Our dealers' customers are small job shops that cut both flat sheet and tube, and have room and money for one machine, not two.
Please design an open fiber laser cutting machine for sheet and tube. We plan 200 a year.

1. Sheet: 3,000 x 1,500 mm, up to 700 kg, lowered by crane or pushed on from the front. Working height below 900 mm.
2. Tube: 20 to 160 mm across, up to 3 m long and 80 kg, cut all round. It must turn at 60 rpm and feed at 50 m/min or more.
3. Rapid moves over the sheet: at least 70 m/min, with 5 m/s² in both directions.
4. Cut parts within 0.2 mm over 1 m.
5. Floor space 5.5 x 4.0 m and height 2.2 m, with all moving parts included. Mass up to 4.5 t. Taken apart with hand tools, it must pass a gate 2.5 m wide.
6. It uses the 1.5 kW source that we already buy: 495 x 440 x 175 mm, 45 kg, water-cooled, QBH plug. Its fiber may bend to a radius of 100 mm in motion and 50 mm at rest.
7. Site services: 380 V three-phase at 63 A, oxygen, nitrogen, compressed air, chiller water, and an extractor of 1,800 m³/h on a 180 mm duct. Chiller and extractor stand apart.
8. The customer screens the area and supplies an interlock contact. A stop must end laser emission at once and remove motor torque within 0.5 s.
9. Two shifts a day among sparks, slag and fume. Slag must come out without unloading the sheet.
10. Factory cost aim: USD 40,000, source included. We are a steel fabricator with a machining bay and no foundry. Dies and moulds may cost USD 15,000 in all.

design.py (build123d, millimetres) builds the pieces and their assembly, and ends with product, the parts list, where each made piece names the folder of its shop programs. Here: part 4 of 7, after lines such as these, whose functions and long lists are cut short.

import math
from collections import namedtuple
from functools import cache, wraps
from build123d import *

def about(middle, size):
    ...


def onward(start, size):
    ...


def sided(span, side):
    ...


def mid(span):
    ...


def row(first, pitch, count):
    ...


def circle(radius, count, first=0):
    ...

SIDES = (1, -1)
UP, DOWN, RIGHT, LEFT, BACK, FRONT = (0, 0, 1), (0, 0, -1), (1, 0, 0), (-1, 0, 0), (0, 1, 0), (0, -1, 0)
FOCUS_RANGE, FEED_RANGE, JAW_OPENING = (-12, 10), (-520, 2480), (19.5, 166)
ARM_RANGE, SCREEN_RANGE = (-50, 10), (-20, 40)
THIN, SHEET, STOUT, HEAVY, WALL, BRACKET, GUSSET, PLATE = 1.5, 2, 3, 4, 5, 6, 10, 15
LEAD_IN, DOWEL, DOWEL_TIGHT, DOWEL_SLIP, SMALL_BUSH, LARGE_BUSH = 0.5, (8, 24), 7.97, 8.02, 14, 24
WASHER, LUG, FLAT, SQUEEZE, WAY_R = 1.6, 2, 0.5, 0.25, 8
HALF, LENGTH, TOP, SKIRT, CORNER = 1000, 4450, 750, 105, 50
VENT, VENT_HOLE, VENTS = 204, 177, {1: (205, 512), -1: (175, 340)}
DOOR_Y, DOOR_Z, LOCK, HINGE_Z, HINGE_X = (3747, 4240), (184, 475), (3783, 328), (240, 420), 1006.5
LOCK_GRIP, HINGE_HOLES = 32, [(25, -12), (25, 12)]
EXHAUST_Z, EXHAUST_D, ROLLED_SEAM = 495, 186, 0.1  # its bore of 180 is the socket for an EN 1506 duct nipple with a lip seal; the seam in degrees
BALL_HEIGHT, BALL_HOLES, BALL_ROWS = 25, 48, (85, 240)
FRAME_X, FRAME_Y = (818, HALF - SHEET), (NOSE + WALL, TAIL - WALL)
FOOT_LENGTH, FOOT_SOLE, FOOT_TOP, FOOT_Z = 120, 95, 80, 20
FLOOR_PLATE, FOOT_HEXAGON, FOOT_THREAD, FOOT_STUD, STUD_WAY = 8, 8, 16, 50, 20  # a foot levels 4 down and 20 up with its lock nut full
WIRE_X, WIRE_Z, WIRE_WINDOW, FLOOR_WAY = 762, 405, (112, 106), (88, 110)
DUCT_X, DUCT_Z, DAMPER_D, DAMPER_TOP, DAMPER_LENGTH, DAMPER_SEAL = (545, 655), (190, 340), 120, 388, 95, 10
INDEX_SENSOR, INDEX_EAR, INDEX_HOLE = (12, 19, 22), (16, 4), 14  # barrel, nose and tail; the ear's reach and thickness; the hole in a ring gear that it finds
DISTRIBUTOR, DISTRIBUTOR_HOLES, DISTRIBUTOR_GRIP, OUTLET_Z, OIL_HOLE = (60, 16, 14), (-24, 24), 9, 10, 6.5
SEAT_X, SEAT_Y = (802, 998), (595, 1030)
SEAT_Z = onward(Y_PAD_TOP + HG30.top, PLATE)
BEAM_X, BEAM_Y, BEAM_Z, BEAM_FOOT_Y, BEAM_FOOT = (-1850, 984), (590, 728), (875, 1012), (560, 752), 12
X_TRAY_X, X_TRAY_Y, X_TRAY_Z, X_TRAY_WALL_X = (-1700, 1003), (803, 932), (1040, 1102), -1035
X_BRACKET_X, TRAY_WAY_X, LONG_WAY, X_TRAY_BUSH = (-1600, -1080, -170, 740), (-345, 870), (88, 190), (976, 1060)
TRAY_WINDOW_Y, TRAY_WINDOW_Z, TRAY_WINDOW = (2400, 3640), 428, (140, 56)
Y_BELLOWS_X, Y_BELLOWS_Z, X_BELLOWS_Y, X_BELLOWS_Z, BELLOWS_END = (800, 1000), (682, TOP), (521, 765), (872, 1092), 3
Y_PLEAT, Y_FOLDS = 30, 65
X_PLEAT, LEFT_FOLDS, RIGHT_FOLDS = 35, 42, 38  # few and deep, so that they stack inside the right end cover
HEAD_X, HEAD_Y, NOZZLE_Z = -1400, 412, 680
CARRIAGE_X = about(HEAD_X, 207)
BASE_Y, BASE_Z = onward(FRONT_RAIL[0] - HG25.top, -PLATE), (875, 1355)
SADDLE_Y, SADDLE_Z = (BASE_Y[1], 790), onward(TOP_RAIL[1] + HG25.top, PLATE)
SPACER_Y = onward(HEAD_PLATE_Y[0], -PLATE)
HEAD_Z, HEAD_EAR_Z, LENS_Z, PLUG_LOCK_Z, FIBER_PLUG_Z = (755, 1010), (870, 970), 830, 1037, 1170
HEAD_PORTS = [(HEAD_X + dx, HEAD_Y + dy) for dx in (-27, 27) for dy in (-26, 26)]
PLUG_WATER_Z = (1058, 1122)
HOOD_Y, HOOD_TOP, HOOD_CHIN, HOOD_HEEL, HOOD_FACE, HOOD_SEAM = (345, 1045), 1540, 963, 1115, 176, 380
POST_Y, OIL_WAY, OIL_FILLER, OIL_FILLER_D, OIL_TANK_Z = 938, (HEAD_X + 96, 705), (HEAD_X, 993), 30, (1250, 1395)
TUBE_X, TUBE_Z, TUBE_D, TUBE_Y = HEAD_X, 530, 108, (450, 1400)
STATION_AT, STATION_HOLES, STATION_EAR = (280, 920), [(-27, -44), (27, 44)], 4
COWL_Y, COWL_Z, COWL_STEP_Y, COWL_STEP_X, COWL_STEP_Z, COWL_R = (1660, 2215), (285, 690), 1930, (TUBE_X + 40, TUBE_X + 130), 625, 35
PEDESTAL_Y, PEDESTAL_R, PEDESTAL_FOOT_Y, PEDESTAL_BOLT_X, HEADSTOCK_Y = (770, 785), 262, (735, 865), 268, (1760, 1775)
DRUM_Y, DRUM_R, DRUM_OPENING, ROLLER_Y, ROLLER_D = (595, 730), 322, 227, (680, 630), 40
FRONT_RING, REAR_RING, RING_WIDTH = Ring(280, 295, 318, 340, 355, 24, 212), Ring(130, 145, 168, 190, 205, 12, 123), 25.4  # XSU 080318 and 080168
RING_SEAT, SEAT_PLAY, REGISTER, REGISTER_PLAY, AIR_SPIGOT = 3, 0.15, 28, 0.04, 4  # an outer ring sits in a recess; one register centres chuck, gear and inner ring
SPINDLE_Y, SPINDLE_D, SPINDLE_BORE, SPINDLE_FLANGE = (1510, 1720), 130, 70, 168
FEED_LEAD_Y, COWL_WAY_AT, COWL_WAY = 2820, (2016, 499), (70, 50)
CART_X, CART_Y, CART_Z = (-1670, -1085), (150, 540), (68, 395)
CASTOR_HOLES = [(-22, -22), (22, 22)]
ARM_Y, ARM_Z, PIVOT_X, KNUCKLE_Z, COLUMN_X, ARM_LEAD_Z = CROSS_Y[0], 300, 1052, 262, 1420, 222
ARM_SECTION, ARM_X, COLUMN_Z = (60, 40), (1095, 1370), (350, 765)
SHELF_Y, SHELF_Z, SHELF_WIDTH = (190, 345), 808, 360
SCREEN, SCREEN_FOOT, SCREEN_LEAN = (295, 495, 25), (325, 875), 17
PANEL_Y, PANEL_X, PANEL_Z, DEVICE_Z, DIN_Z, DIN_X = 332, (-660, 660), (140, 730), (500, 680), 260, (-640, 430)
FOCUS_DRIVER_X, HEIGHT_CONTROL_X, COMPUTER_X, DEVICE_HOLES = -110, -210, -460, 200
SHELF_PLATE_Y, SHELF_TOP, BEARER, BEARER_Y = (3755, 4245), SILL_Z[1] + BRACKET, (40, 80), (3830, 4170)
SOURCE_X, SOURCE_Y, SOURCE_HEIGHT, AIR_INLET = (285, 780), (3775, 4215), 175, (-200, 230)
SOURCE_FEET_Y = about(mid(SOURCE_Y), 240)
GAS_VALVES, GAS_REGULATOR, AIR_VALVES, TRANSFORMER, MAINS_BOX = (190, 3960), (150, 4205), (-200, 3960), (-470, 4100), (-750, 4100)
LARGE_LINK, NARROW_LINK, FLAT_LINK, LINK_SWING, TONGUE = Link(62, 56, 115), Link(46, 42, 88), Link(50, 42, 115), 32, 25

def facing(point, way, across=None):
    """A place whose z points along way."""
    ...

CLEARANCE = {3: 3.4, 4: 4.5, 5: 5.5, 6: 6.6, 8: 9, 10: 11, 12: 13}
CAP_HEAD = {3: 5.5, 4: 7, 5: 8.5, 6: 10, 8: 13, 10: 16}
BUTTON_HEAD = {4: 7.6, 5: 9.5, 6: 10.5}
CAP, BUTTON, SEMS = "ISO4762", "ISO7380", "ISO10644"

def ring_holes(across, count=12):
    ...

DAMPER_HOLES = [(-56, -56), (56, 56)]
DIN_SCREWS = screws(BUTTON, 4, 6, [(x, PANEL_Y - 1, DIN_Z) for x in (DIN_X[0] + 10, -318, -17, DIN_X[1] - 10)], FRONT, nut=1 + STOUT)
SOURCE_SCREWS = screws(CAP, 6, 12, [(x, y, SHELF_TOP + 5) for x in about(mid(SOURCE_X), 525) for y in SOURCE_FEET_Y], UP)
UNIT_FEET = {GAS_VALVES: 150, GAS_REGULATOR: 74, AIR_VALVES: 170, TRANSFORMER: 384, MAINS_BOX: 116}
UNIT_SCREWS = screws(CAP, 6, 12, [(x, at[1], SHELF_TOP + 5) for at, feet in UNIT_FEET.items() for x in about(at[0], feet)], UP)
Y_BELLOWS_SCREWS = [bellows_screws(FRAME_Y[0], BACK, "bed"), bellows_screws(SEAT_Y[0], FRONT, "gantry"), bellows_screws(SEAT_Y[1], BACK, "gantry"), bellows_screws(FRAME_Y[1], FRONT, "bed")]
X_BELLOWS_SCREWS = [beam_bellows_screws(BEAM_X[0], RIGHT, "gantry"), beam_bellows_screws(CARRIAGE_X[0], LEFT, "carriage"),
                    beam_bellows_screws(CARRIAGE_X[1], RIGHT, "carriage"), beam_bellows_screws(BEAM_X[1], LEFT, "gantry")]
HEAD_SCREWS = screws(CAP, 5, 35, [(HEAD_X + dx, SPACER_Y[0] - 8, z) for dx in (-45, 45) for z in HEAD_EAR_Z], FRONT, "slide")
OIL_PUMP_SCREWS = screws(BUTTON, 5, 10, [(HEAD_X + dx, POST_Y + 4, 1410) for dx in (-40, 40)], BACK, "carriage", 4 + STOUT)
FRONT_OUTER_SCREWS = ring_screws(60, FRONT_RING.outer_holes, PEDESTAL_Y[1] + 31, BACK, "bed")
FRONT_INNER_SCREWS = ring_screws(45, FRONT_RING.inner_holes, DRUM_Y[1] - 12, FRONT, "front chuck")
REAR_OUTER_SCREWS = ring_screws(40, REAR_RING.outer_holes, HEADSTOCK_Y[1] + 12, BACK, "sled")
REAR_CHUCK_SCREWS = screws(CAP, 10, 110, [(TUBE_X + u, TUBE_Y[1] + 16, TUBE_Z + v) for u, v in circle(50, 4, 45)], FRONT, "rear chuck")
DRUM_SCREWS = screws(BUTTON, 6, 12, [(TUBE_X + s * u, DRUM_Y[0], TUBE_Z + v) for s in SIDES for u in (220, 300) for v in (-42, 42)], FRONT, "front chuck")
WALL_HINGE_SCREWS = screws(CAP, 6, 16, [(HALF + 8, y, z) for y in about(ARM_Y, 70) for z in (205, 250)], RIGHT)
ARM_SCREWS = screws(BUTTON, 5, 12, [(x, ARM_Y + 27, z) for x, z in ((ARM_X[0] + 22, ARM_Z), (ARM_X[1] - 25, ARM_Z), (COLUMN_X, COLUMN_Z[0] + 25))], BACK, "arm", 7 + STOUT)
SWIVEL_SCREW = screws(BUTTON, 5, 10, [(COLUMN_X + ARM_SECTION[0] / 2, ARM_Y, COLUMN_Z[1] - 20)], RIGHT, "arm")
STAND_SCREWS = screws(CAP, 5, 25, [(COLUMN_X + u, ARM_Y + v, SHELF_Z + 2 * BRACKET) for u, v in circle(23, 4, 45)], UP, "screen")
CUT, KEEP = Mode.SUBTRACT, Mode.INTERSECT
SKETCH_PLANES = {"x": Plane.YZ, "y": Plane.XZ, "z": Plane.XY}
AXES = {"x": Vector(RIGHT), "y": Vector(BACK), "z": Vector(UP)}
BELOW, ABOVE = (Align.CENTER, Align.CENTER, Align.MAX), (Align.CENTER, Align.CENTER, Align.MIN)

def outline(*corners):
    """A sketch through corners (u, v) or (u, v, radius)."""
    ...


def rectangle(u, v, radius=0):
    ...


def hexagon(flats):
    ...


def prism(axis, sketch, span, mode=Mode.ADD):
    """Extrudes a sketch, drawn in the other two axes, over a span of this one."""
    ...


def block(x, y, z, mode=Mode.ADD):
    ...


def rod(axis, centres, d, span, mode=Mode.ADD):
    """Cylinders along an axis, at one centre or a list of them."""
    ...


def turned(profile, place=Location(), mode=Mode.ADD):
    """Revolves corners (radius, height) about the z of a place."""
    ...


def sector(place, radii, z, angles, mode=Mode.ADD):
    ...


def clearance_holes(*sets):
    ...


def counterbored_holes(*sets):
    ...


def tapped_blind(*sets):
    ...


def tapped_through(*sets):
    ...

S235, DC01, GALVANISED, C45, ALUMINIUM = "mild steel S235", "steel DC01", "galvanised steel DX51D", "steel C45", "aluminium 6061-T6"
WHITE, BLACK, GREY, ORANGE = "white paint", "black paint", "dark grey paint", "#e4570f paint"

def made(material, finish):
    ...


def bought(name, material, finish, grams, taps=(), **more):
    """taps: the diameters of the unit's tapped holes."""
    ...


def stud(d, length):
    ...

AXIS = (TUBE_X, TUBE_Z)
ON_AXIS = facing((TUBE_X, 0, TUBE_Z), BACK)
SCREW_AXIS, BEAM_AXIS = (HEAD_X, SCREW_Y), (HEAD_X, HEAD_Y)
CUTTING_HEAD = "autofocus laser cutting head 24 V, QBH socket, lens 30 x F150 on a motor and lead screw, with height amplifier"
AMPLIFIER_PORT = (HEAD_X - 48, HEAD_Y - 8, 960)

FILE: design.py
@bought(CUTTING_HEAD, "aluminium", "aluminium", 3700, taps=(5,))
def make_cutting_head():
    with BuildPart() as p:
        low, high = HEAD_Z
        front = 2 * HEAD_Y - SPACER_Y[0]
        prism("z", rectangle(about(HEAD_X, 72), (front, SPACER_Y[0]), 5), HEAD_Z)
        for z in HEAD_EAR_Z:
            prism("y", rectangle(about(HEAD_X, 108), about(z, 24), 8), onward(SPACER_Y[0], -8))
        for z in ((768, 790), (794, 814), (818, 858), (864, 1000)):  # status lights, window drawer, centring module, motor cover
            block(about(HEAD_X, 60), onward(front, -3), z)
        rod("y", [(HEAD_X + dx, z) for dx in (-21, 21) for z in (804, 838)], 11, onward(front, -9))
        turned([(0, NOZZLE_Z + 20), (18, NOZZLE_Z + 20), (18, NOZZLE_Z + 31), (22, NOZZLE_Z + 40), (30, NOZZLE_Z + 40), (30, low), (0, low)], Pos(*BEAM_AXIS))  # sensor and locking ring
        turned([(0, high), (17, high), (17, high + 12), (21, high + 12), (21, high + 42), (15, high + 46), (0, high + 46)], Pos(*BEAM_AXIS))  # QBH socket
        rod("z", HEAD_PORTS, 13, onward(high, 20))
        block(onward(HEAD_X - 36, -24), about(AMPLIFIER_PORT[1], 36), (885, AMPLIFIER_PORT[2]))
        rod("z", BEAM_AXIS, 20, (low, high + 46), CUT)
        rod("z", BEAM_AXIS, 10, (NOZZLE_Z, low), CUT)
        rod("z", BEAM_AXIS, 38.1, (LENS_Z - 10 + FOCUS_RANGE[0], LENS_Z + 10 + FOCUS_RANGE[1]), CUT)
        rod("y", (HEAD_X, PLUG_LOCK_Z), 5, onward(HEAD_Y, -25), CUT)
        clearance_holes(HEAD_SCREWS)
    return p.part


@bought(CUTTING_HEAD, "glass", "clear", 60)
def make_focus_lens():
    with BuildPart() as p:
        turned([(0, -3), (15, -1), (15, -10), (19, -10), (19, 10), (15, 10), (15, 1), (0, 3)])
    return p.part


@bought(CUTTING_HEAD, "ceramic", "white plastic", 15)
def make_ceramic_ring():
    with BuildPart() as p:
        turned([(5, 0), (12, 0), (14, 7), (5, 7)])
    return p.part


@bought(CUTTING_HEAD, "copper", "copper", 25)
def make_nozzle():
    with BuildPart() as p:
        turned([(0.75, 0), (2.5, 0), (10, 9), (14, 9), (14, 13), (4.5, 13)])
    return p.part


LASER = "fiber laser source 1.5 kW, 380 V 6000 W, 19 inch, water-cooled, with QBH delivery fiber for bend radii of 50 at rest and 100 in motion"


@bought("water-cooled QBH plug of the delivery fiber, with two elbows for 8 hose", "steel", "steel", 300)
def make_fiber_plug():
    with BuildPart() as p:
        z, arm = HEAD_Z[1] + 46, Vector(HEAD_PORTS[3]) - Vector(BEAM_AXIS)
        turned([(0, z - 40), (9.99, z - 40), (9.99, z), (15, z), (15, z + 70), (7, FIBER_PLUG_Z), (0, FIBER_PLUG_Z)], Pos(*BEAM_AXIS))
        for mouth, s in zip(PLUG_WATER_Z, SIDES):
            rod("z", HEAD_PORTS[3], 11, onward(mouth, s * 22))
            with Locations(facing((*BEAM_AXIS, mouth + s * 16), tuple(arm), UP)):
                Cylinder(4, arm.length, align=ABOVE)
    return p.part


@bought("lubrication pump 24 V 20 W, 0.5 l, with four outlets and a filler neck", "ABS", "white plastic", 900)
def make_oil_pump():
    with BuildPart() as p:
        block(about(HEAD_X, 100), onward(POST_Y, 4), (OIL_TANK_Z[0], 1422))
        prism("z", rectangle(about(HEAD_X, 90), onward(POST_Y + 3, 72), 12), OIL_TANK_Z)
        rod("z", OIL_FILLER, OIL_FILLER_D, (OIL_TANK_Z[1], HOOD_TOP))
        block(about(HEAD_X, 20), about(OIL_FILLER[1], 3), onward(HOOD_TOP, -3), CUT)  # coin slot of the cap
        clearance_holes(OIL_PUMP_SCREWS)
    return p.part


def distributor():
    Box(*DISTRIBUTOR, align=ABOVE)
    with Locations([(x, 0, DISTRIBUTOR[2]) for x in DISTRIBUTOR_HOLES]):
        CounterBoreHole(CLEARANCE[4] / 2, 4, DISTRIBUTOR[2] - DISTRIBUTOR_GRIP)


@bought("metering oil distributor, up to five outlets for 4 tube", "brass", "brass", 100)
def make_oil_distributor():
    with BuildPart() as p:
        distributor()
    return p.part


@bought("progressive grease distributor with nipple DIN 71412, five outlets for 4 tube", "steel", "zinc steel", 100)
def make_grease_distributor():
    with BuildPart() as p:
        distributor()
        turned([(0, 0), (3.5, 0), (3.5, 5), (2.4, 7), (3.25, 10), (2, 12), (0, 12)], facing((0, DISTRIBUTOR[1] / 2, OUTLET_Z), BACK))
    return p.part


# ---------------------------------------------------------------- bought: bellows and drag chains


def bellows(axis, across, top, feet, window, span, pleat, folds, fixing):
    """Pleated cloth over three sides, between two end flanges."""
    def arch(inset):
        left, right, roof = across[0] + inset, across[1] - inset, top - inset
        return [(left, feet[0]), (left, roof), (right, roof), (right, feet[1])]

    with BuildPart() as p:
        (left, right), roof = window
        for end in (onward(span[0], BELLOWS_END), onward(span[1], -BELLOWS_END)):
            prism(axis, outline(*arch(0), (right, feet[1]), (right, roof), (left, roof), (left, feet[0])), end)
        clearance_holes(*fixing)
        crest, valley = (SKETCH_PLANES[axis] * outline(*arch(inset), *arch(inset + 1)[::-1]) for inset in (0, pleat - 1))
        creases = zip(row(span[0] + 10, (span[1] - span[0] - 20) / folds / 2, 2 * folds + 1), [crest, valley] * (folds + 1))
        loft([Pos(AXES[axis] * at) * section for at, section in ((span[0] + BELLOWS_END, crest), *creases, (span[1] - BELLOWS_END, crest))], ruled=True, clean=False)
    return p.part


def y_bellows(span, fixing):
    return bellows("y", Y_BELLOWS_X, Y_BELLOWS_Z[1], (Y_BELLOWS_Z[0],) * 2, (about(mid(Y_BELLOWS_X), 160), SEAT_Z[0] + 1), span, Y_PLEAT, Y_FOLDS, fixing)


def x_bellows(span, folds, fixing):
    return bellows("x", X_BELLOWS_Y, X_BELLOWS_Z[1], (X_BELLOWS_Z[0], X_TRAY_Z[0] + 4), ((BASE_Y[1] + 3, BEAM_Y[1] + 2), SADDLE_Z[0]), span, X_PLEAT, folds, fixing)


def stroke(pleat, folds):
    return f"{folds} folds {pleat} deep, shut {2.5 * folds + 2 * BELLOWS_END:g}, open {folds * (2 * pleat - 8) + 2 * BELLOWS_END}"


@bought(f"front way bellows of flame-resistant cloth, 200 x 68, {stroke(Y_PLEAT, Y_FOLDS)}", "fabric", "black fabric", 900)
def make_front_bellows():
    return y_bellows((FRAME_Y[0], SEAT_Y[0]), Y_BELLOWS_SCREWS[:2])


@bought(f"rear way bellows of flame-resistant cloth, 200 x 68, {stroke(Y_PLEAT, Y_FOLDS)}", "fabric", "black fabric", 900)
def make_rear_bellows():
    return y_bellows((SEAT_Y[1], FRAME_Y[1]), Y_BELLOWS_SCREWS[2:])


@bought(f"left beam bellows of flame-resistant cloth, 244 x 220, {stroke(X_PLEAT, LEFT_FOLDS)}", "fabric", "black fabric", 900)
def make_left_bellows():
    return x_bellows((BEAM_X[0], CARRIAGE_X[0]), LEFT_FOLDS, X_BELLOWS_SCREWS[:2])


@bought(f"right beam bellows of flame-resistant cloth, 244 x 220, {stroke(X_PLEAT, RIGHT_FOLDS)}", "fabric", "black fabric", 900)
def make_right_bellows():
    return x_bellows((CARRIAGE_X[1], BEAM_X[1]), RIGHT_FOLDS, X_BELLOWS_SCREWS[2:])


def chain_link(link, tongue=0):
    """A closed link from its pivot at the origin to the next; it bends toward +y until its lids meet. tongue: -1 for the fixed end, 1 for the moving one."""
    with BuildPart() as p:
        pitch, h, w = link.pitch, link.height / 2, link.width / 2
        gap = h * math.tan(math.radians(LINK_SWING / 2)) + 0.1
        prism("z", outline((0.1, -h), (pitch - 0.1, -h), (pitch - 0.1, 0), (pitch - gap, h), (gap, h), (0.1, 0)), (-w, w))
        block((0, pitch), (2.5 - h, h - 2.5), (6 - w, w - 6), CUT)
        for side in SIDES:
            rod("z", (0, 0), link.height - 3, sided((w - 6, w - 2.9), side), CUT)
            rod("z", (pitch, 0), link.height - 3, sided((w - 3.1, w), side), CUT)
            rod("z", (0, 0), link.height - 4, sided((w - 2.9, w), side))
            rod("z", (pitch, 0), link.height - 4, sided((w - 6, w - 3.1), side))
        rod("z", [(0, 0), (pitch, 0)], 14.2, (-w, w), CUT)
        if tongue:
            x = pitch / 2 + tongue * (pitch / 2 + TONGUE)
            block(onward(pitch / 2, x + tongue * 10 - pitch / 2), sided((h - 3, h), tongue), (10 - w, w - 10))
            rod("y", [(x, z) for z in about(0, link.width - 44)], CLEARANCE[5], (-h, h), CUT)
    return p.part


def chain_pin(link):
    """Two pivot caps, with the bar between them that parts the cables into two layers."""
    with BuildPart() as p:
        w, cap = link.width / 2, 0.42 * link.height
        end = [(2, w - 6), (7, w - 6), (7, w + 0.1), (cap, w + 0.1), (cap, w + 2), (0, w + 2)]
        turned(end + [(r, -z) for r, z in end[::-1]])
    return p.part


# Each chain has the bend radius just inside its loop. The lugs in its side bands that stop it there are not drawn
LARGE_CHAIN = "drag chain 50 x 100, pitch 62, bend radius 225 for Y and 115 for X"
NARROW_CHAIN, FLAT_CHAIN = "drag chain 35 x 75, pitch 46, bend radius 175", "drag chain 35 x 100, pitch 50, bend radius 175"


@bought(LARGE_CHAIN, "PA6", "black plastic", 75)
def make_large_chain_link():
    return chain_link(LARGE_LINK)


@bought(LARGE_CHAIN, "PA6", "yellow plastic", 12)
def make_large_chain_pin():
    return chain_pin(LARGE_LINK)


@bought(LARGE_CHAIN, "PA6", "black plastic", 85)
def make_large_chain_fixed_end():
    return chain_link(LARGE_LINK, -1)


@bought(LARGE_CHAIN, "PA6", "black plastic", 85)
def make_large_chain_moving_end():
    return chain_link(LARGE_LINK, 1)


@bought(NARROW_CHAIN, "PA6", "black plastic", 42)
def make_narrow_chain_link():
    return chain_link(NARROW_LINK)


@bought(NARROW_CHAIN, "PA6", "yellow plastic", 7)
def make_narrow_chain_pin():
    return chain_pin(NARROW_LINK)


@bought(NARROW_CHAIN, "PA6", "black plastic", 52)
def make_narrow_chain_fixed_end():
    return chain_link(NARROW_LINK, -1)


@bought(NARROW_CHAIN, "PA6", "black plastic", 52)
def make_narrow_chain_moving_end():
    return chain_link(NARROW_LINK, 1)


@bought(FLAT_CHAIN, "PA6", "black plastic", 52)
def make_flat_chain_link():
    return chain_link(FLAT_LINK)


@bought(FLAT_CHAIN, "PA6", "yellow plastic", 8)
def make_flat_chain_pin():
    return chain_pin(FLAT_LINK)


@bought(FLAT_CHAIN, "PA6", "black plastic", 62)
def make_flat_chain_fixed_end():
    return chain_link(FLAT_LINK, -1)


@bought(FLAT_CHAIN, "PA6", "black plastic", 62)
def make_flat_chain_moving_end():
    return chain_link(FLAT_LINK, 1)


# ---------------------------------------------------------------- bought: chucks and their bearings


def bearing_ring(ring, plate, inner):
    """One ring of a crossed roller bearing in the recess of the plate at y; each ring stands 0.5 proud on the side where it is screwed."""
    with BuildPart() as p:
        face = plate + RING_SEAT
        front, back = (face - RING_WIDTH, face - 0.5) if inner else (face - RING_WIDTH + 0.5, face)
        far, race, middle = (ring.bore if inner else ring.outside) / 2, ring.race / 2 + (-0.03 if inner else 0.03), face - RING_WIDTH / 2
        turned([(far, front), (race, front), (race, middle - 3), (race + 3, middle), (race, middle + 3), (race, back), (far, back)], ON_AXIS)
        rod("y", ring_holes(ring.inner_holes if inner else ring.outer_holes, ring.count), 8, (front, back), CUT)
    return p.part


FRONT_BEARING, REAR_BEARING = "sealed crossed roller bearing XSU 080318", "sealed crossed roller bearing XSU 080168"


@bought(FRONT_BEARING, "steel", "steel", 3200, taps=(8,))
def make_front_inner_ring():
    return bearing_ring(FRONT_RING, PEDESTAL_Y[0], True)


@bought(FRONT_BEARING, "steel", "steel", 3500, taps=(8,))
def make_front_outer_ring():
    return bearing_ring(FRONT_RING, PEDESTAL_Y[0], False)


@bought(REAR_BEARING, "steel", "steel", 1500, taps=(8,))
def make_rear_inner_ring():
    return bearing_ring(REAR_RING, HEADSTOCK_Y[0], True)


@bought(REAR_BEARING, "steel", "steel", 1800, taps=(8,))
def make_rear_outer_ring():
    return bearing_ring(REAR_RING, HEADSTOCK_Y[0], False)


FRONT_CHUCK = "pneumatic through chuck for tube 20 to 160, four self-centring roller jaws on air cylinders"
REAR_CHUCK = "pneumatic chuck for tube 20 to 160, four self-centring jaws on air cylinders"
AIR_RING_PORTS = [(TUBE_X + u, TUBE_Z + v) for u, v in circle(208, 36, 235)[:2]]

@bought(FRONT_CHUCK, "steel", "light grey paint", 72000, taps=(6,), inside="blackened steel")
def make_front_chuck():
    with BuildPart() as p:
        front, plate, register = DRUM_Y[0] + SHEET, DRUM_Y[1] - 12, (FRONT_RING.bore - REGISTER_PLAY) / 2
        turned([(128, plate), (DRUM_R - 4, plate), (DRUM_R - 4, DRUM_Y[1]), (register, DRUM_Y[1]), (register, DRUM_Y[1] + REGISTER), (133.97, DRUM_Y[1] + REGISTER + 6),
                (133.97, PEDESTAL_Y[1] + 36), (128, PEDESTAL_Y[1] + 36)], ON_AXIS)
        rod("y", ring_holes(580), 14, onward(DRUM_Y[1], 2))  # heads of the chuck's own screws
        rod("y", ring_holes(580), 5, about(DRUM_Y[1], 4), CUT)
        for k in range(4):
            with Locations(ON_AXIS * Rot(0, 0, 90 * k)):
                block((165, 310), about(0, 110), (front, plate))  # jaw guide
                rod("x", (84, plate - 34), 70, (150, 280))  # air cylinder
                block((160, 300), about(0, 40.1), about(ROLLER_Y[k % 2], 36.1), CUT)
        tapped_through(DRUM_SCREWS._replace(length=0))
        clearance_holes(FRONT_INNER_SCREWS)
    return p.part


@bought(FRONT_CHUCK, "steel", "blackened steel", 3500)
def make_roller_jaw():
    with BuildPart() as p:
        block((-14, 45), about(0, 150), about(0, 36))
        block((-14, 28), about(0, 130), about(0, 36), CUT)
        block((45, 185), about(0, 40), about(0, 36))
        rod("y", (0, 0), ROLLER_D, about(0, 126))
        rod("y", (0, 0), 14, about(0, 154))
    return p.part


@bought(FRONT_CHUCK, "aluminium", WHITE, 9000)
def make_air_ring():
    """The standing ring through which air reaches the chuck's sleeve."""
    with BuildPart() as p:
        y, spigot = PEDESTAL_Y[1], FRONT_RING.race / 2 + 1 - SEAT_PLAY / 2
        turned([(134.3, y - AIR_SPIGOT), (spigot, y - AIR_SPIGOT, 1), (spigot, y), (222, y), (222, y + 18, 2), (196, y + 18), (196, y + 40, 2), (146, y + 40), (134.3, y + 34)], ON_AXIS)
        rod("y", AIR_RING_PORTS, 16, (y, y + 36))
        prism("y", rectangle(about(TUBE_X + INDEX_EAR[0] / 2, 40), (0, TUBE_Z - FRONT_RING.index + 12), 6), onward(y, 20), CUT)  # round the index sensor
        counterbored_holes(FRONT_OUTER_SCREWS)
    return p.part


@made(DC01, WHITE)
def make_drum_face():
    with BuildPart() as p:
        skin = onward(DRUM_Y[0], SHEET)
        rod("y", AXIS, 2 * DRUM_R, skin)
        prism("y", rectangle(about(TUBE_X, DRUM_OPENING), about(TUBE_Z, DRUM_OPENING), 4), skin, CUT)
        rod("y", (TUBE_X + 192, TUBE_Z + 192), 62, skin, CUT)
        rod("y", [(TUBE_X + s * u, TUBE_Z + t * v) for u, v in ((145, 171), (171, 145)) for s in SIDES for t in SIDES], 11, skin, CUT)
        clearance_holes(DRUM_SCREWS)
    return p.part


DRUM_SLOTS, DRUM_SLOT = [a + s * 22 for a in row(0, 90, 4) for s in SIDES], (18, 26)  # degrees; a slot is so many degrees long and mm wide


@made(DC01, WHITE)
def make_drum_band():
    with BuildPart() as p:
        def sweep_round(y, first, angle, reach, mode):
            section = ON_AXIS * Rot(0, 0, first) * (Plane.XZ * rectangle((DRUM_R - SHEET - reach, DRUM_R + reach), y))
            revolve(section, Axis(ON_AXIS), angle, mode=mode)

        sweep_round((DRUM_Y[0] + SHEET, DRUM_Y[1]), 90 + ROLLED_SEAM / 2, 360 - ROLLED_SEAM, 0, Mode.ADD)
        for angle in DRUM_SLOTS:
            sweep_round(about(ROLLER_Y[1], DRUM_SLOT[1]), angle - DRUM_SLOT[0] / 2, DRUM_SLOT[0], 1, CUT)
    return p.part


@bought(REAR_CHUCK, "steel", "steel", 38000)
def make_rear_chuck():
    with BuildPart() as p:
        face, seat, end = TUBE_Y[1], SPINDLE_Y[0], COWL_Y[0] - 8
        turned([(30, face), (106, face, 3), (106, face + 70), (88, face + 76), (88, seat + 15), (130, seat + 30), (130, end), (SPINDLE_D / 2 + 2, end),
                (SPINDLE_D / 2 + 2, seat + 10), (SPINDLE_D / 2, seat + 8), (SPINDLE_D / 2, seat), (20, seat), (20, HEADSTOCK_Y[1] + 40), (0, HEADSTOCK_Y[1] + 40), (0, face + 40), (30, face + 40)], ON_AXIS)
        for turn in (0, 90):
            with Locations(ON_AXIS * Rot(0, 0, turn)):
                block(about(0, 220), about(0, 16.1), (face, face + 25.1), CUT)
                block(about(0, 220), about(0, 19.1), (face + 14.9, face + 25.1), CUT)
        counterbored_holes(REAR_CHUCK_SCREWS)
    return p.part


@bought(REAR_CHUCK, "steel", "blackened steel", 300)
def make_grip_jaw():
    with BuildPart() as p:
        prism("y", outline((0, -55), (10, -55), (24, -20), (24, 0), (45, 0), (45, 25), (0, 25)), about(0, 16))
        block((0, 45), about(0, 19), (15, 25))
    return p.part


UNION_Y = HEADSTOCK_Y[1] + 65


@bought(REAR_CHUCK, "aluminium", "aluminium", 1500)
def make_air_union():
    with BuildPart() as p:
        y, spigot = HEADSTOCK_Y[1], REAR_RING.race / 2 + 1 - SEAT_PLAY / 2
        turned([(20.3, y - AIR_SPIGOT), (spigot, y - AIR_SPIGOT, 1), (spigot, y), (105, y), (105, y + 12), (36, y + 12), (36, y + 50), (0, y + 50), (0, y + 42), (20.3, y + 42)], ON_AXIS)
        rod("y", [(TUBE_X + dx, TUBE_Z) for dx in (-15, 15)], 16, (y + 50, UNION_Y))
        clearance_holes(REAR_OUTER_SCREWS)
    return p.part


@bought("steel tube 108 x 5, the work", "steel", "blackened steel", 12000, prop=True)
def make_work_tube():
    with BuildPart() as p:
        rod("y", AXIS, TUBE_D, TUBE_Y)
        rod("y", AXIS, TUBE_D - 10, TUBE_Y, CUT)
    return p.part


CASTOR, CASTOR_WHEEL, CASTOR_TRAIL = "swivel castor 50 with top plate", 50, 16


@bought(CASTOR, "steel", "zinc steel", 150)
def make_castor_fork():
    with BuildPart() as p:
        top, axle = CART_Z[0], CASTOR_WHEEL / 2
        prism("x", outline((-18, top - 10), (CASTOR_TRAIL - 8, axle - 8, 5), (CASTOR_TRAIL + 9, axle - 8, 5), (18, top - 10)), about(0, 30))
        block(about(0, 24), about(0, 80), (0, top - 14), CUT)
        rod("z", (0, 0), 42, (top - 11, top - 4))
        prism("z", rectangle(about(0, 60), about(0, 60), 6), onward(top, -4))
        rod("x", (CASTOR_TRAIL, axle), 8, about(0, 36))
        rod("z", CASTOR_HOLES, CLEARANCE[5], onward(top, -4), CUT)
    return p.part


@bought(CASTOR, "PA6", "black plastic", 50)
def make_castor_wheel():
    with BuildPart() as p:
        turned([(4.1, -11.5), (CASTOR_WHEEL / 2, -11.5, 4), (CASTOR_WHEEL / 2, 11.5, 4), (4.1, 11.5)], Rot(0, 90, 0))
    return p.part


# ---------------------------------------------------------------- bought: fittings of the monitor arm

WALL_HINGE, SWIVEL = "wall hinge of a 60 x 40 support arm system, with friction bearing and stops", "swivel coupling of a 60 x 40 support arm system, with friction bearing and stops"
SOCKET_PLAY = 0.6  # sockets and spigot take a powder-coated EN 10305-5 tube, which a screw draws against one wall
SOCKET, COLUMN_SPIGOT = [side + SOCKET_PLAY for side in ARM_SECTION], [side - 2 * STOUT - SOCKET_PLAY for side in ARM_SECTION]
SLEEVE_Y, SOCKET_Y, SWIVEL_Z = about(ARM_Y, 54), onward(ARM_Y + ARM_SECTION[1] / 2, -SOCKET[1]), 785


def pivot_seat(x, z, swing):
    rod("z", (x, ARM_Y), 36.1, (z - 18.5, z), CUT)
    sector(Pos(x, ARM_Y, z), (21, 27), (-6, 0), (swing[0] - 10, swing[1] + 10), CUT)


def pivot_spigot(x, z):
    rod("z", (x, ARM_Y), 36, (z - 18, z + 1))
    sector(Pos(x, ARM_Y, z), (21.5, 26.5), (-5, 1), (-10, 10))


@bought(WALL_HINGE, "aluminium", WHITE, 650)
def make_wall_hinge_base():
    with BuildPart() as p:
        prism("x", rectangle(about(ARM_Y, 108), (170, 265), 8), onward(HALF, 8))
        prism("y", outline((HALF + 8, 178), (PIVOT_X, 198), (PIVOT_X, 256), (HALF + 8, 256)), about(ARM_Y, 48))
        turned([(0, 194), (30, 194, 5), (30, KNUCKLE_Z), (0, KNUCKLE_Z)], Pos(PIVOT_X, ARM_Y))
        pivot_seat(PIVOT_X, KNUCKLE_Z, ARM_RANGE)
        rod("z", (PIVOT_X, ARM_Y), 32, (205, KNUCKLE_Z), CUT)
        rod("x", (ARM_Y, ARM_LEAD_Z), 26, (HALF, PIVOT_X), CUT)
        clearance_holes(WALL_HINGE_SCREWS)
    return p.part


@bought(WALL_HINGE, "aluminium", WHITE, 650)
def make_wall_hinge_head():
    with BuildPart() as p:
        turned([(0, KNUCKLE_Z + 0.05), (32, KNUCKLE_Z + 0.05), (32, 342, 5), (0, 342)], Pos(PIVOT_X, ARM_Y))
        prism("x", rectangle(SLEEVE_Y, about(ARM_Z, 72), 6), (PIVOT_X, ARM_X[0] + 45))
        pivot_spigot(PIVOT_X, KNUCKLE_Z)
        prism("x", rectangle(SOCKET_Y, about(ARM_Z, SOCKET[0]), 4), ARM_X, CUT)
        rod("z", (PIVOT_X, ARM_Y), 26, (200, ARM_Z + 20), CUT)
        block((PIVOT_X, ARM_X[0]), about(ARM_Y, 24), about(ARM_Z, 40), CUT)
        clearance_holes(ARM_SCREWS)
    return p.part


@bought("elbow of a 60 x 40 support arm system", "aluminium", WHITE, 750)
def make_arm_elbow():
    with BuildPart() as p:
        (left, right), (low, high), mouth, top = about(COLUMN_X, 72), about(ARM_Z, 72), ARM_X[1] - 50, COLUMN_Z[0] + 50
        prism("y", outline((mouth, low), (right - 36, low), (right, low + 36), (right, top), (left, top), (left, high, 10), (mouth, high)), SLEEVE_Y)
        prism("x", rectangle(SOCKET_Y, about(ARM_Z, SOCKET[0]), 4), ARM_X, CUT)
        prism("z", rectangle(about(COLUMN_X, SOCKET[0]), SOCKET_Y, 4), COLUMN_Z, CUT)
        prism("y", outline((mouth, low + 12), (right - 40, low + 12), (right - 12, low + 40), (right - 12, top), (left + 12, top), (left + 12, high - 12), (mouth, high - 12)), about(ARM_Y, 30), CUT)
        clearance_holes(ARM_SCREWS)
    return p.part


@bought(SWIVEL, "aluminium", BLACK, 220, taps=(5,))
def make_swivel_base():
    with BuildPart() as p:
        prism("z", rectangle(onward(COLUMN_X + 27, -COLUMN_SPIGOT[0]), about(ARM_Y, COLUMN_SPIGOT[1]), 3), onward(COLUMN_Z[1], -40))
        rod("z", (COLUMN_X, ARM_Y), 64, (COLUMN_Z[1], SWIVEL_Z))
        pivot_seat(COLUMN_X, SWIVEL_Z, SCREEN_RANGE)
        rod("z", (COLUMN_X, ARM_Y), LARGE_BUSH, (COLUMN_Z[0], SWIVEL_Z), CUT)
        tapped_through(SWIVEL_SCREW._replace(length=-2))
    return p.part


@bought(SWIVEL, "aluminium", BLACK, 190, taps=(5,))
def make_swivel_head():
    with BuildPart() as p:
        rod("z", (COLUMN_X, ARM_Y), 64, (SWIVEL_Z + 0.05, SHELF_Z))
        pivot_spigot(COLUMN_X, SWIVEL_Z)
        rod("z", (COLUMN_X, ARM_Y), LARGE_BUSH, (COLUMN_Z[0], SHELF_Z), CUT)
        tapped_blind(STAND_SCREWS)
    return p.part


MONITOR = "21.5 inch touch monitor 24 V 25 W, VESA 100 in brass inserts"
DISPLAY = about(0, SCREEN[0] - 28), (20, SCREEN[1] - 16)


@bought(MONITOR, "ABS", "black plastic", 2700, taps=(4,))
def make_monitor():
    with BuildPart() as p:
        width, height, depth = SCREEN
        prism("z", rectangle(about(0, width), (0, height), 6), (-depth, 0))
        block(*DISPLAY, (-4, 0), CUT)
        with Locations((0, height / 2, -depth)), GridLocations(100, 100, 2, 2):
            Hole(2, 10)
    return p.part


@bought(MONITOR, "glass", "#646464 plastic", 700)
def make_display():
    with BuildPart() as p:
        block(*[(low + 1.5, high - 1.5) for low, high in DISPLAY], (-4, -2))
    return p.part


# ---------------------------------------------------------------- bought: fittings of the bed


@bought("levelling foot 95 x 130 with swivelling M16 x 50 stud, 2 t", "steel", BLACK, 870, threads=stud(FOOT_THREAD, FOOT_STUD))
def make_levelling_foot():
    with BuildPart() as p:
        prism("z", rectangle(about(0, FOOT_SOLE), about(0, FOOT_LENGTH + 10), 6), onward(FOOT_HEXAGON, FLOOR_PLATE))
        prism("z", hexagon(24), (0, FOOT_HEXAGON))
        rod("z", (0, 0), FOOT_THREAD, (-FOOT_STUD, 0))
    return p.part


@bought("flanged ball transfer unit, ball 19", "steel", "chrome", 75)
def make_ball_transfer():
    with BuildPart() as p:
        prism("z", outline((-42, 0, 7), (0, -19, 16), (42, 0, 7), (0, 19, 16)), (0, 1.5))
        turned([(0, 1), (15, 1), (15, 13), (9, 19), (0, 19)])
        with Locations((0, 0, BALL_HEIGHT - 9.5)):
            Sphere(9.5)
        rod("z", [(x, 0) for x in about(0, BALL_HOLES)], CLEARANCE[4], (0, 2), CUT)
    return p.part


def grommet(hole, length):
    with BuildPart() as p:
        r = hole / 2 + SQUEEZE
        turned([(r - 2, -length), (r, -length), (r, 0), (r + 3, 0), (r + 3, 2, 1), (r - 2, 2, 1)])
    return p.part


@bought("push-in rubber grommet for a 14 hole", "rubber", "black rubber", 2)
def make_small_grommet():
    return grommet(SMALL_BUSH, 11)


@bought("push-in rubber grommet for a 24 hole", "rubber", "black rubber", 3)
def make_large_grommet():
    return grommet(LARGE_BUSH, 2 * BRACKET)


EDGING = "rubber grommet strip, cut for an opening of {} x {}"


def edging(size, depth):
    """A strip with one lip, pressed in all round a cable way."""
    def rim(grow):
        return rectangle(about(0, size[0] + 2 * grow), about(0, size[1] + 2 * grow), WAY_R + grow)

    with BuildPart() as p:
        prism("z", rim(4), (0, 1.5))
        prism("z", rim(SQUEEZE), (-depth, 0))
        prism("z", rim(-2), (-depth, 1.5), CUT)
    return p.part


@bought(EDGING.format(*WIRE_WINDOW), "rubber", "black rubber", 10)
def make_bulkhead_edging():
    return edging(WIRE_WINDOW, WALL)


@bought(EDGING.format(*TRAY_WINDOW), "rubber", "black rubber", 7)
def make_skin_edging():
    return edging(TRAY_WINDOW, SHEET)


@bought(EDGING.format(*FLOOR_WAY), "rubber", "black rubber", 7)
def make_floor_edging():
    return edging(FLOOR_WAY, STOUT)


@bought(EDGING.format(*LONG_WAY), "rubber", "black rubber", 10)
def make_long_edging():
    return edging(LONG_WAY, STOUT)


@bought(EDGING.format(*COWL_WAY), "rubber", "black rubber", 4)
def make_cowl_edging():
    return edging(COWL_WAY, SHEET)


def snap_in(width, height, depth, barb):
    """A body for a hole of that size in the skin, with a barb on two sides."""
    block(about(0, width - 0.4), about(0, height - 0.4), (-depth, 0))
    for s in SIDES:
        prism("y", outline((s * (width / 2 - 0.3), -SHEET - 0.05), (s * (width / 2 + 0.5), -SHEET - 0.05), (s * (width / 2 - 0.3), -SHEET - 5)), about(0, barb))


@bought("snap-in filter fan 204 x 204, 24 V 12 W", "ABS V0", "white plastic", 700)
def make_filter_fan():
    with BuildPart() as p:
        prism("z", rectangle(about(0, VENT), about(0, VENT), 8), (0, 12))
        snap_in(VENT_HOLE, VENT_HOLE, 55, 30)
        block(about(0, VENT_HOLE - 4), about(0, VENT_HOLE - 4), (-25, 0), CUT)
        for v in row(-78, 15, 11):  # louvres
            prism("x", outline((v, 12), (v + 9, 12), (v + 15, -1), (v + 6, -1)), about(0, 168), CUT)
        for turn in row(5, 90, 4):
            sector(Location(), (25, 72), (-55, -25), (turn, turn + 80), CUT)
    return p.part


@bought("snap-in USB socket", "ABS V0", "black plastic", 6)
def make_usb_socket():
    with BuildPart() as p:
        block(about(0, 24), about(0, 14), (0, 2))
        snap_in(18, 10, 25, 5)
        block(about(0, 15), about(0, 6), (-14, 2), CUT)
    return p.part


@bought("emergency stop button 22, two normally closed contacts 24 V", "PA6", "red plastic", 60, threads=stud(22, 14))
def make_stop_button():
    with BuildPart() as p:
        turned([(0, -45), (10, -45), (10, -14), (11, -14), (11, 0), (22, 0), (22, 2), (14, 2), (14, 12), (10, 12), (10, 20), (20, 20), (20, 33, 7), (0, 33)])
    return p.part


@bought("push button 22, one normally open contact 24 V", "PA6", "green plastic", 35, threads=stud(22, 14))
def make_reset_button():
    with BuildPart() as p:
        turned([(0, -45), (10, -45), (10, -14), (11, -14), (11, 0), (15, 0), (15, 10, 2), (11, 10), (11, 14, 2), (0, 14)])
    return p.part


STOP_STATION = "emergency stop station in a yellow box 72 x 72, two normally closed contacts 24 V"


@bought(STOP_STATION, "PA6", "yellow plastic", 150)
def make_stop_station():
    with BuildPart() as p:
        prism("z", rectangle(about(0, 72), about(0, 108), 6), (0, STATION_EAR))
        prism("z", rectangle(about(0, 72), about(0, 72), 6), (0, 50))
        rod("y", (0, 25), 20, (30, 48))  # gland
        rod("z", STATION_HOLES, CLEARANCE[5], (0, STATION_EAR), CUT)
    return p.part


@bought(STOP_STATION, "PA6", "red plastic", 30)
def make_station_button():
    with BuildPart() as p:
        turned([(0, 50), (14, 50), (14, 62), (10, 62), (10, 70), (20, 70), (20, 83, 7), (0, 83)])
    return p.part


MAIN_ISOLATOR = "main switch 380 V 63 A, three poles, for a 22 hole"


@bought(MAIN_ISOLATOR, "PA6", "red plastic", 70, threads=stud(22, 14))
def make_main_switch_knob():
    with BuildPart() as p:
        prism("z", rectangle(about(0, 66), about(0, 66), 6), (0, 8))
        rod("z", (0, 0), 48, (8, 16))
        prism("z", rectangle(about(0, 13), about(0, 58), 5), (16, 34))
        rod("z", (0, 0), 22, (-14, 0))
    return p.part


@bought(MAIN_ISOLATOR, "PA6", "black plastic", 260, taps=(22,))
def make_main_switch():
    with BuildPart() as p:
        block(about(0, 64), about(0, 64), (-SHEET - 80, -SHEET))
        rod("z", (0, 0), 22, (-17, 0), CUT)
    return p.part


@bought("panel nut M22 x 1", "steel", "zinc steel", 10, taps=(22,))
def make_panel_nut():
    with BuildPart() as p:
        with BuildSketch():
            RegularPolygon(13.5, 6, major_radius=False)
            Circle(11, mode=CUT)
        extrude(amount=-5)
    return p.part


CAM_LOCK, DOOR_HINGE = "quarter-turn cam lock with detent", "butt hinge 40 x 64"


@bought(CAM_LOCK, "zinc", BLACK, 40, threads=stud(22, 14))
def make_lock_housing():
    with BuildPart() as p:
        turned([(6.05, -14), (11, -14), (11, 0), (15, 0), (13, 5), (8.05, 5), (8.05, 0), (6.05, 0)])
    return p.part


@bought(CAM_LOCK, "zinc", BLACK, 18, taps=(4,))
def make_lock_barrel():
    with BuildPart() as p:
        turned([(0, -LOCK_GRIP), (6, -LOCK_GRIP), (6, -16), (9, -16), (9, -14.05), (6, -14.05), (6, 0.05), (8, 0.05), (8, 5), (0, 5)])
        block(about(0, 2), about(0, 12), (2, 5), CUT)
        block(about(0, 6), about(0, 6), onward(-LOCK_GRIP, -2.5))
        rod("z", (0, 0), 4, about(-LOCK_GRIP, 16), CUT)
    return p.part


@bought(CAM_LOCK, "steel", "zinc steel", 25)
def make_lock_tongue():
    with BuildPart() as p:
        prism("z", rectangle((-36, 9), about(0, 18), 4), onward(-LOCK_GRIP, -STOUT))
        block(about(0, 6.1), about(0, 6.1), onward(-LOCK_GRIP, -STOUT), CUT)
    return p.part


def hinge_leaf(side, knuckles):
    block((HALF - HINGE_X, 0), sided((5.5, 32), side), about(0, 40))
    for z in knuckles:
        rod("z", (0, 0), 10, z)
        block((-5, 0), sided((0, 6), side), z)
    with Locations([facing((0, side * y, z), RIGHT) for y, z in HINGE_HOLES]):
        CounterBoreHole(CLEARANCE[4] / 2, 4.3, HINGE_X - HALF - 4)


@bought(DOOR_HINGE, "zinc", WHITE, 40)
def make_fixed_hinge_leaf():
    with BuildPart() as p:
        hinge_leaf(1, [(-20, -10.1), (10.1, 20)])
        rod("z", (0, 0), 4.9, about(0, 40))
    return p.part


@bought(DOOR_HINGE, "zinc", WHITE, 35)
def make_door_hinge_leaf():
    with BuildPart() as p:
        hinge_leaf(-1, [(-10, 10)])
        rod("z", (0, 0), 5.05, about(0, 40), CUT)
    return p.part


def quick_coupling(sleeve, socket):
    """Each medium has a socket that takes no other's plug."""
    with BuildPart() as p:
        prism("z", hexagon(19), (0, 6))
        rod("z", (0, 0), sleeve, (6, 16))
        rod("z", (0, 0), 12, (-14, 0))
        rod("z", (0, 0), 7, (-14, 16), CUT)
        rod("z", (0, 0), socket, (4, 16), CUT)
    return p.part


@bought("bulkhead quick coupling M12 for oxygen, ISO 7289 type O, degreased, with check valve", "brass", "blackened steel", 40, threads=stud(12, 14))
def make_oxygen_coupling():
    return quick_coupling(16, 9)


@bought("bulkhead quick coupling M12 for nitrogen, ISO 7289 type N, with check valve", "brass", "blackened steel", 40, threads=stud(12, 14))
def make_nitrogen_coupling():
    return quick_coupling(17, 10.5)


@bought("bulkhead quick coupling M12 for cooling water, ISO 7241 series B", "brass", "blackened steel", 40, threads=stud(12, 14))
def make_hose_coupling():
    return quick_coupling(18.5, 14)


@bought("bulkhead quick coupling M12 for air, ISO 6150 series B", "brass", "blackened steel", 40, threads=stud(12, 14))
def make_air_coupling():
    return quick_coupling(15, 8)


DAMPER = "zone damper DN120 with air actuator and a face seal of silicone foam"


@bought(DAMPER, "foam", "grey rubber", 15)
def make_damper_seal():
    """The hopper slides down past it and squeezes it by 3."""
    with BuildPart() as p:
        r = DAMPER_D / 2
        turned([(r, 0), (r + 10, 0), (r + 10, DAMPER_SEAL, 4), (r, DAMPER_SEAL, 4)])
    return p.part


@bought(DAMPER, "aluminium", "aluminium", 1600)
def make_damper():
    with BuildPart() as p:
        prism("z", rectangle(about(0, 140), about(0, 140), 8), (0, 5))
        rod("z", (0, 0), DAMPER_D + 12, (5, DAMPER_LENGTH))
        rod("z", (0, 0), DAMPER_D + 20, onward(DAMPER_LENGTH, -4))
        rod("z", (0, 0), DAMPER_D, (0, DAMPER_LENGTH), CUT)
        rod("z", (0, 0), DAMPER_D - 2, about(50, 2))  # the flap, shut
        rod("y", (0, 50), 8, (-64, 75))
        block(about(0, 110), (70, DAMPER_TOP - mid(DUCT_Z)), about(50, 46))
        rod("z", DAMPER_HOLES, CLEARANCE[5], (0, 5), CUT)
    return p.part


# ---------------------------------------------------------------- bought: electrics, source and valves


def panel_device(width, depth):
    """A case for the upper row of the panel: two fixing tabs, cooling slots, a display and a row of sockets."""
    with BuildPart() as p:
        height = DEVICE_Z[1] - DEVICE_Z[0]
        block(about(0, width), about(0, height + 36), (0, 4))
        block(about(0, width), about(0, height), (0, depth))
        with Locations([(s * width / 2, 0, z) for s in SIDES for z in row(20, 12, 5)]):
            Box(8, height - 30, 6, mode=CUT)
        block(about(0, width - 24), (60, 78), (depth - 2, depth), CUT)
        block(about(0, width - 30), (-70, -10), onward(depth, 10))
        rod("z", [(0, y) for y in about(0, DEVICE_HOLES)], CLEARANCE[5], (0, 4), CUT)
    return p.part


DEVICE_DEPTH = 160


@bought("servo amplifier 220 V 1500 W, 8.3 A, 25 A peak, with safe torque off", "ABS V0", "dark grey plastic", 2000)
def make_large_amplifier():
    return panel_device(85, DEVICE_DEPTH)


@bought("servo amplifier 220 V 1000 W, 5.6 A, 17 A peak, with safe torque off", "ABS V0", "dark grey plastic", 2000)
def make_small_amplifier():
    return panel_device(85, DEVICE_DEPTH)


@bought("servo amplifier 220 V 400 W, 2.6 A, 8 A peak, with safe torque off", "ABS V0", "dark grey plastic", 1200)
def make_z_amplifier():
    return panel_device(60, DEVICE_DEPTH)


@bought("focus driver 24 V 50 W", "ABS V0", "black plastic", 500)
def make_focus_driver():
    return panel_device(45, DEVICE_DEPTH)


@bought("capacitive height controller 24 V 10 W", "ABS V0", "blue plastic", 700)
def make_height_controller():
    return panel_device(70, DEVICE_DEPTH)


@bought("industrial computer 24 V 90 W with motion card", "aluminium", "aluminium", 5500)
def make_computer():
    return panel_device(320, DEVICE_DEPTH)


@bought("top-hat rail TS 35 x 7.5, EN 60715", "steel", "zinc steel", 260)
def make_din_rail():
    with BuildPart() as p:
        half = [(0, 13.5), (-6.5, 13.5), (-6.5, 17.5), (-7.5, 17.5), (-7.5, 12.5), (-1, 12.5)]
        prism("x", Pos(PANEL_Y, DIN_Z) * outline(*half, *[(y, -z) for y, z in half[::-1]]), DIN_X)
        clearance_holes(DIN_SCREWS)
    return p.part


MODULE_HEIGHT = 90


def rail_module(width, depth, poles):
    """Switchgear that clips onto a TS 35 rail."""
    with BuildPart() as p:
        block(about(0, width), about(0, MODULE_HEIGHT), (3, depth - 18))
        block(about(0, width), about(0, 45), (depth - 18, depth))
        half = [(17.6, 3), (17, 6.45), (17.6, 6.45), (17.6, 7.5)]
        prism("x", outline(*half, *[(-v, z) for v, z in half[::-1]]), about(0, width), CUT)
        block(about(0, width), (-21, -19), (3, 22), CUT)  # frees the sprung catch
        rod("z", [(x, v) for x in row(width / poles / 2 - width / 2, width / poles, poles) for v in (-34, 34)], 7, (depth - 26, depth), CUT)
    return p.part


@bought("circuit breaker 380 V 63 A, four poles, clip-on", "PA6 V0", "white plastic", 480)
def make_breaker():
    return rail_module(72, 80, 4)


@bought("circuit breaker 380 V D 16 A, three poles, clip-on", "PA6 V0", "white plastic", 340)
def make_branch_breaker():
    return rail_module(54, 80, 3)


@bought("circuit breaker 220 V C 20 A, three poles, clip-on", "PA6 V0", "white plastic", 340)
def make_servo_breaker():
    return rail_module(54, 80, 3)


@bought("electronic fuse 24 V, four channels of 2 to 8 A, clip-on", "PA6 V0", "grey plastic", 120)
def make_control_fuse():
    return rail_module(24, 120, 2)


@bought("contactor 380 V 32 A, coil 24 V, with mirror contact, clip-on", "PA6 V0", "dark grey plastic", 530)
def make_contactor():
    return rail_module(56, 100, 4)


@bought("safety relay 24 V 4 W, two channels, monitored reset, instant and delayed contacts, clip-on", "PA6 V0", "yellow plastic", 380)
def make_safety_relay():
    return rail_module(45, 110, 4)


@bought("power supply 380 V to 24 V 480 W, clip-on", "aluminium", "aluminium", 1300)
def make_power_supply():
    return rail_module(66, 125, 5)


@bought("terminal blocks 220 V with earth terminals, clip-on", "PA6 V0", "grey plastic", 500)
def make_terminal_strip():
    return rail_module(200, 80, 16)


@bought(LASER, "steel", "light grey paint", 45000)
def make_laser_source():
    with BuildPart() as p:
        block(SOURCE_X, SOURCE_Y, onward(SHELF_TOP, SOURCE_HEIGHT))
        for y in SOURCE_FEET_Y:
            block(about(mid(SOURCE_X), 545), about(y, 40), onward(SHELF_TOP, 5))
        for y in about(mid(SOURCE_Y), 380):
            prism("y", rectangle(about(SOURCE_X[1], 70), about(SHELF_TOP + 90, 120), 12), about(y, 10))
            block(onward(SOURCE_X[1], 25), about(y, 10), about(SHELF_TOP + 90, 100), CUT)
        clearance_holes(SOURCE_SCREWS)
    return p.part


def shelf_unit(at, depth, height):
    block(about(at[0], UNIT_FEET[at] + 14), about(at[1], depth), onward(SHELF_TOP, 5))
    block(about(at[0], UNIT_FEET[at] - 22), about(at[1], depth), onward(SHELF_TOP, height))
    clearance_holes(UNIT_SCREWS)


@bought("gas manifold with two solenoid valves 24 V 8 W and check valves", "brass", "brass", 1800)
def make_gas_valves():
    with BuildPart() as p:
        shelf_unit(GAS_VALVES, 60, 60)
        rod("z", [(x, GAS_VALVES[1]) for x in about(GAS_VALVES[0], 60)], 40, onward(SHELF_TOP, 115))
    return p.part


@bought("proportional oxygen regulator 24 V 4 W, 0 to 0.9 MPa", "aluminium", "light grey paint", 400)
def make_gas_regulator():
    with BuildPart() as p:
        shelf_unit(GAS_REGULATOR, 52, 115)
    return p.part


@bought("valve terminal 24 V 10 W with self-draining filter, proportional regulator, latching valves for the chucks and one for each zone", "aluminium", "aluminium", 1500)
def make_air_valves():
    with BuildPart() as p:
        shelf_unit(AIR_VALVES, 90, 60)
        with Locations([(x, AIR_VALVES[1], SHELF_TOP + 60) for x in row(AIR_VALVES[0] - 63, 18, 8)]):
            Box(15, 80, 35, align=ABOVE)
    return p.part


@bought("three-phase transformer 380 V to 220 V, 8 kVA, in a case IP23", "steel", GREY, 62000)
def make_transformer():
    with BuildPart() as p:
        shelf_unit(TRANSFORMER, 180, 320)
        with Locations([(TRANSFORMER[0], y, z) for y in about(TRANSFORMER[1], 180) for z in row(SHELF_TOP + 70, 30, 7)]):
            Box(280, 8, 10, mode=CUT)  # louvres
    return p.part


@bought("mains terminal box 380 V 63 A with earth stud, glands, and outlets for chiller and extractor", "steel", "light grey paint", 900)
def make_mains_box():
    with BuildPart() as p:
        shelf_unit(MAINS_BOX, 200, 120)
        turned([(13, -36), (19, -36), (23, -28), (23, 0), (13, 0)], Pos(*MAINS_BOX, SHELF_TOP))  # gland M40 for the supply
    return p.part


# ---------------------------------------------------------------- standard fasteners

HEX_KEY = {CAP: {3: 2.5, 4: 3, 5: 4, 6: 5, 8: 6, 10: 8}, BUTTON: {4: 2.5, 5: 3, 6: 4}, SEMS: {8: 6}}
SCREW_KIND = {CAP: "Cap", BUTTON: "Button", SEMS: "Washer"}


def screw_name(kind, d, length):
    return f"{SCREW_KIND[kind]} screw M{d}x{length}"


def socket_screw(kind, d, length):
    with BuildPart() as p:
        if kind == BUTTON:
            top, head = 0.55 * d, [(BUTTON_HEAD[d] / 2, 0), (BUTTON_HEAD[d] / 2, 0.15 * d), (0.45 * d, 0.55 * d)]
        else:
            top, head = d, [(CAP_HEAD[d] / 2, 0), (CAP_HEAD[d] / 2, d)]
        if kind == SEMS:
            head = [(d, -WASHER), (d, 0), *head]
        turned([(0, -length), (d / 2, -length), (d / 2, head[0][1]), *head, (0, top)])
        prism("z", hexagon(HEX_KEY[kind][d]), (0.45 * top, top), CUT)
    p.part.label = screw_name(kind, d, length)
    return p.part
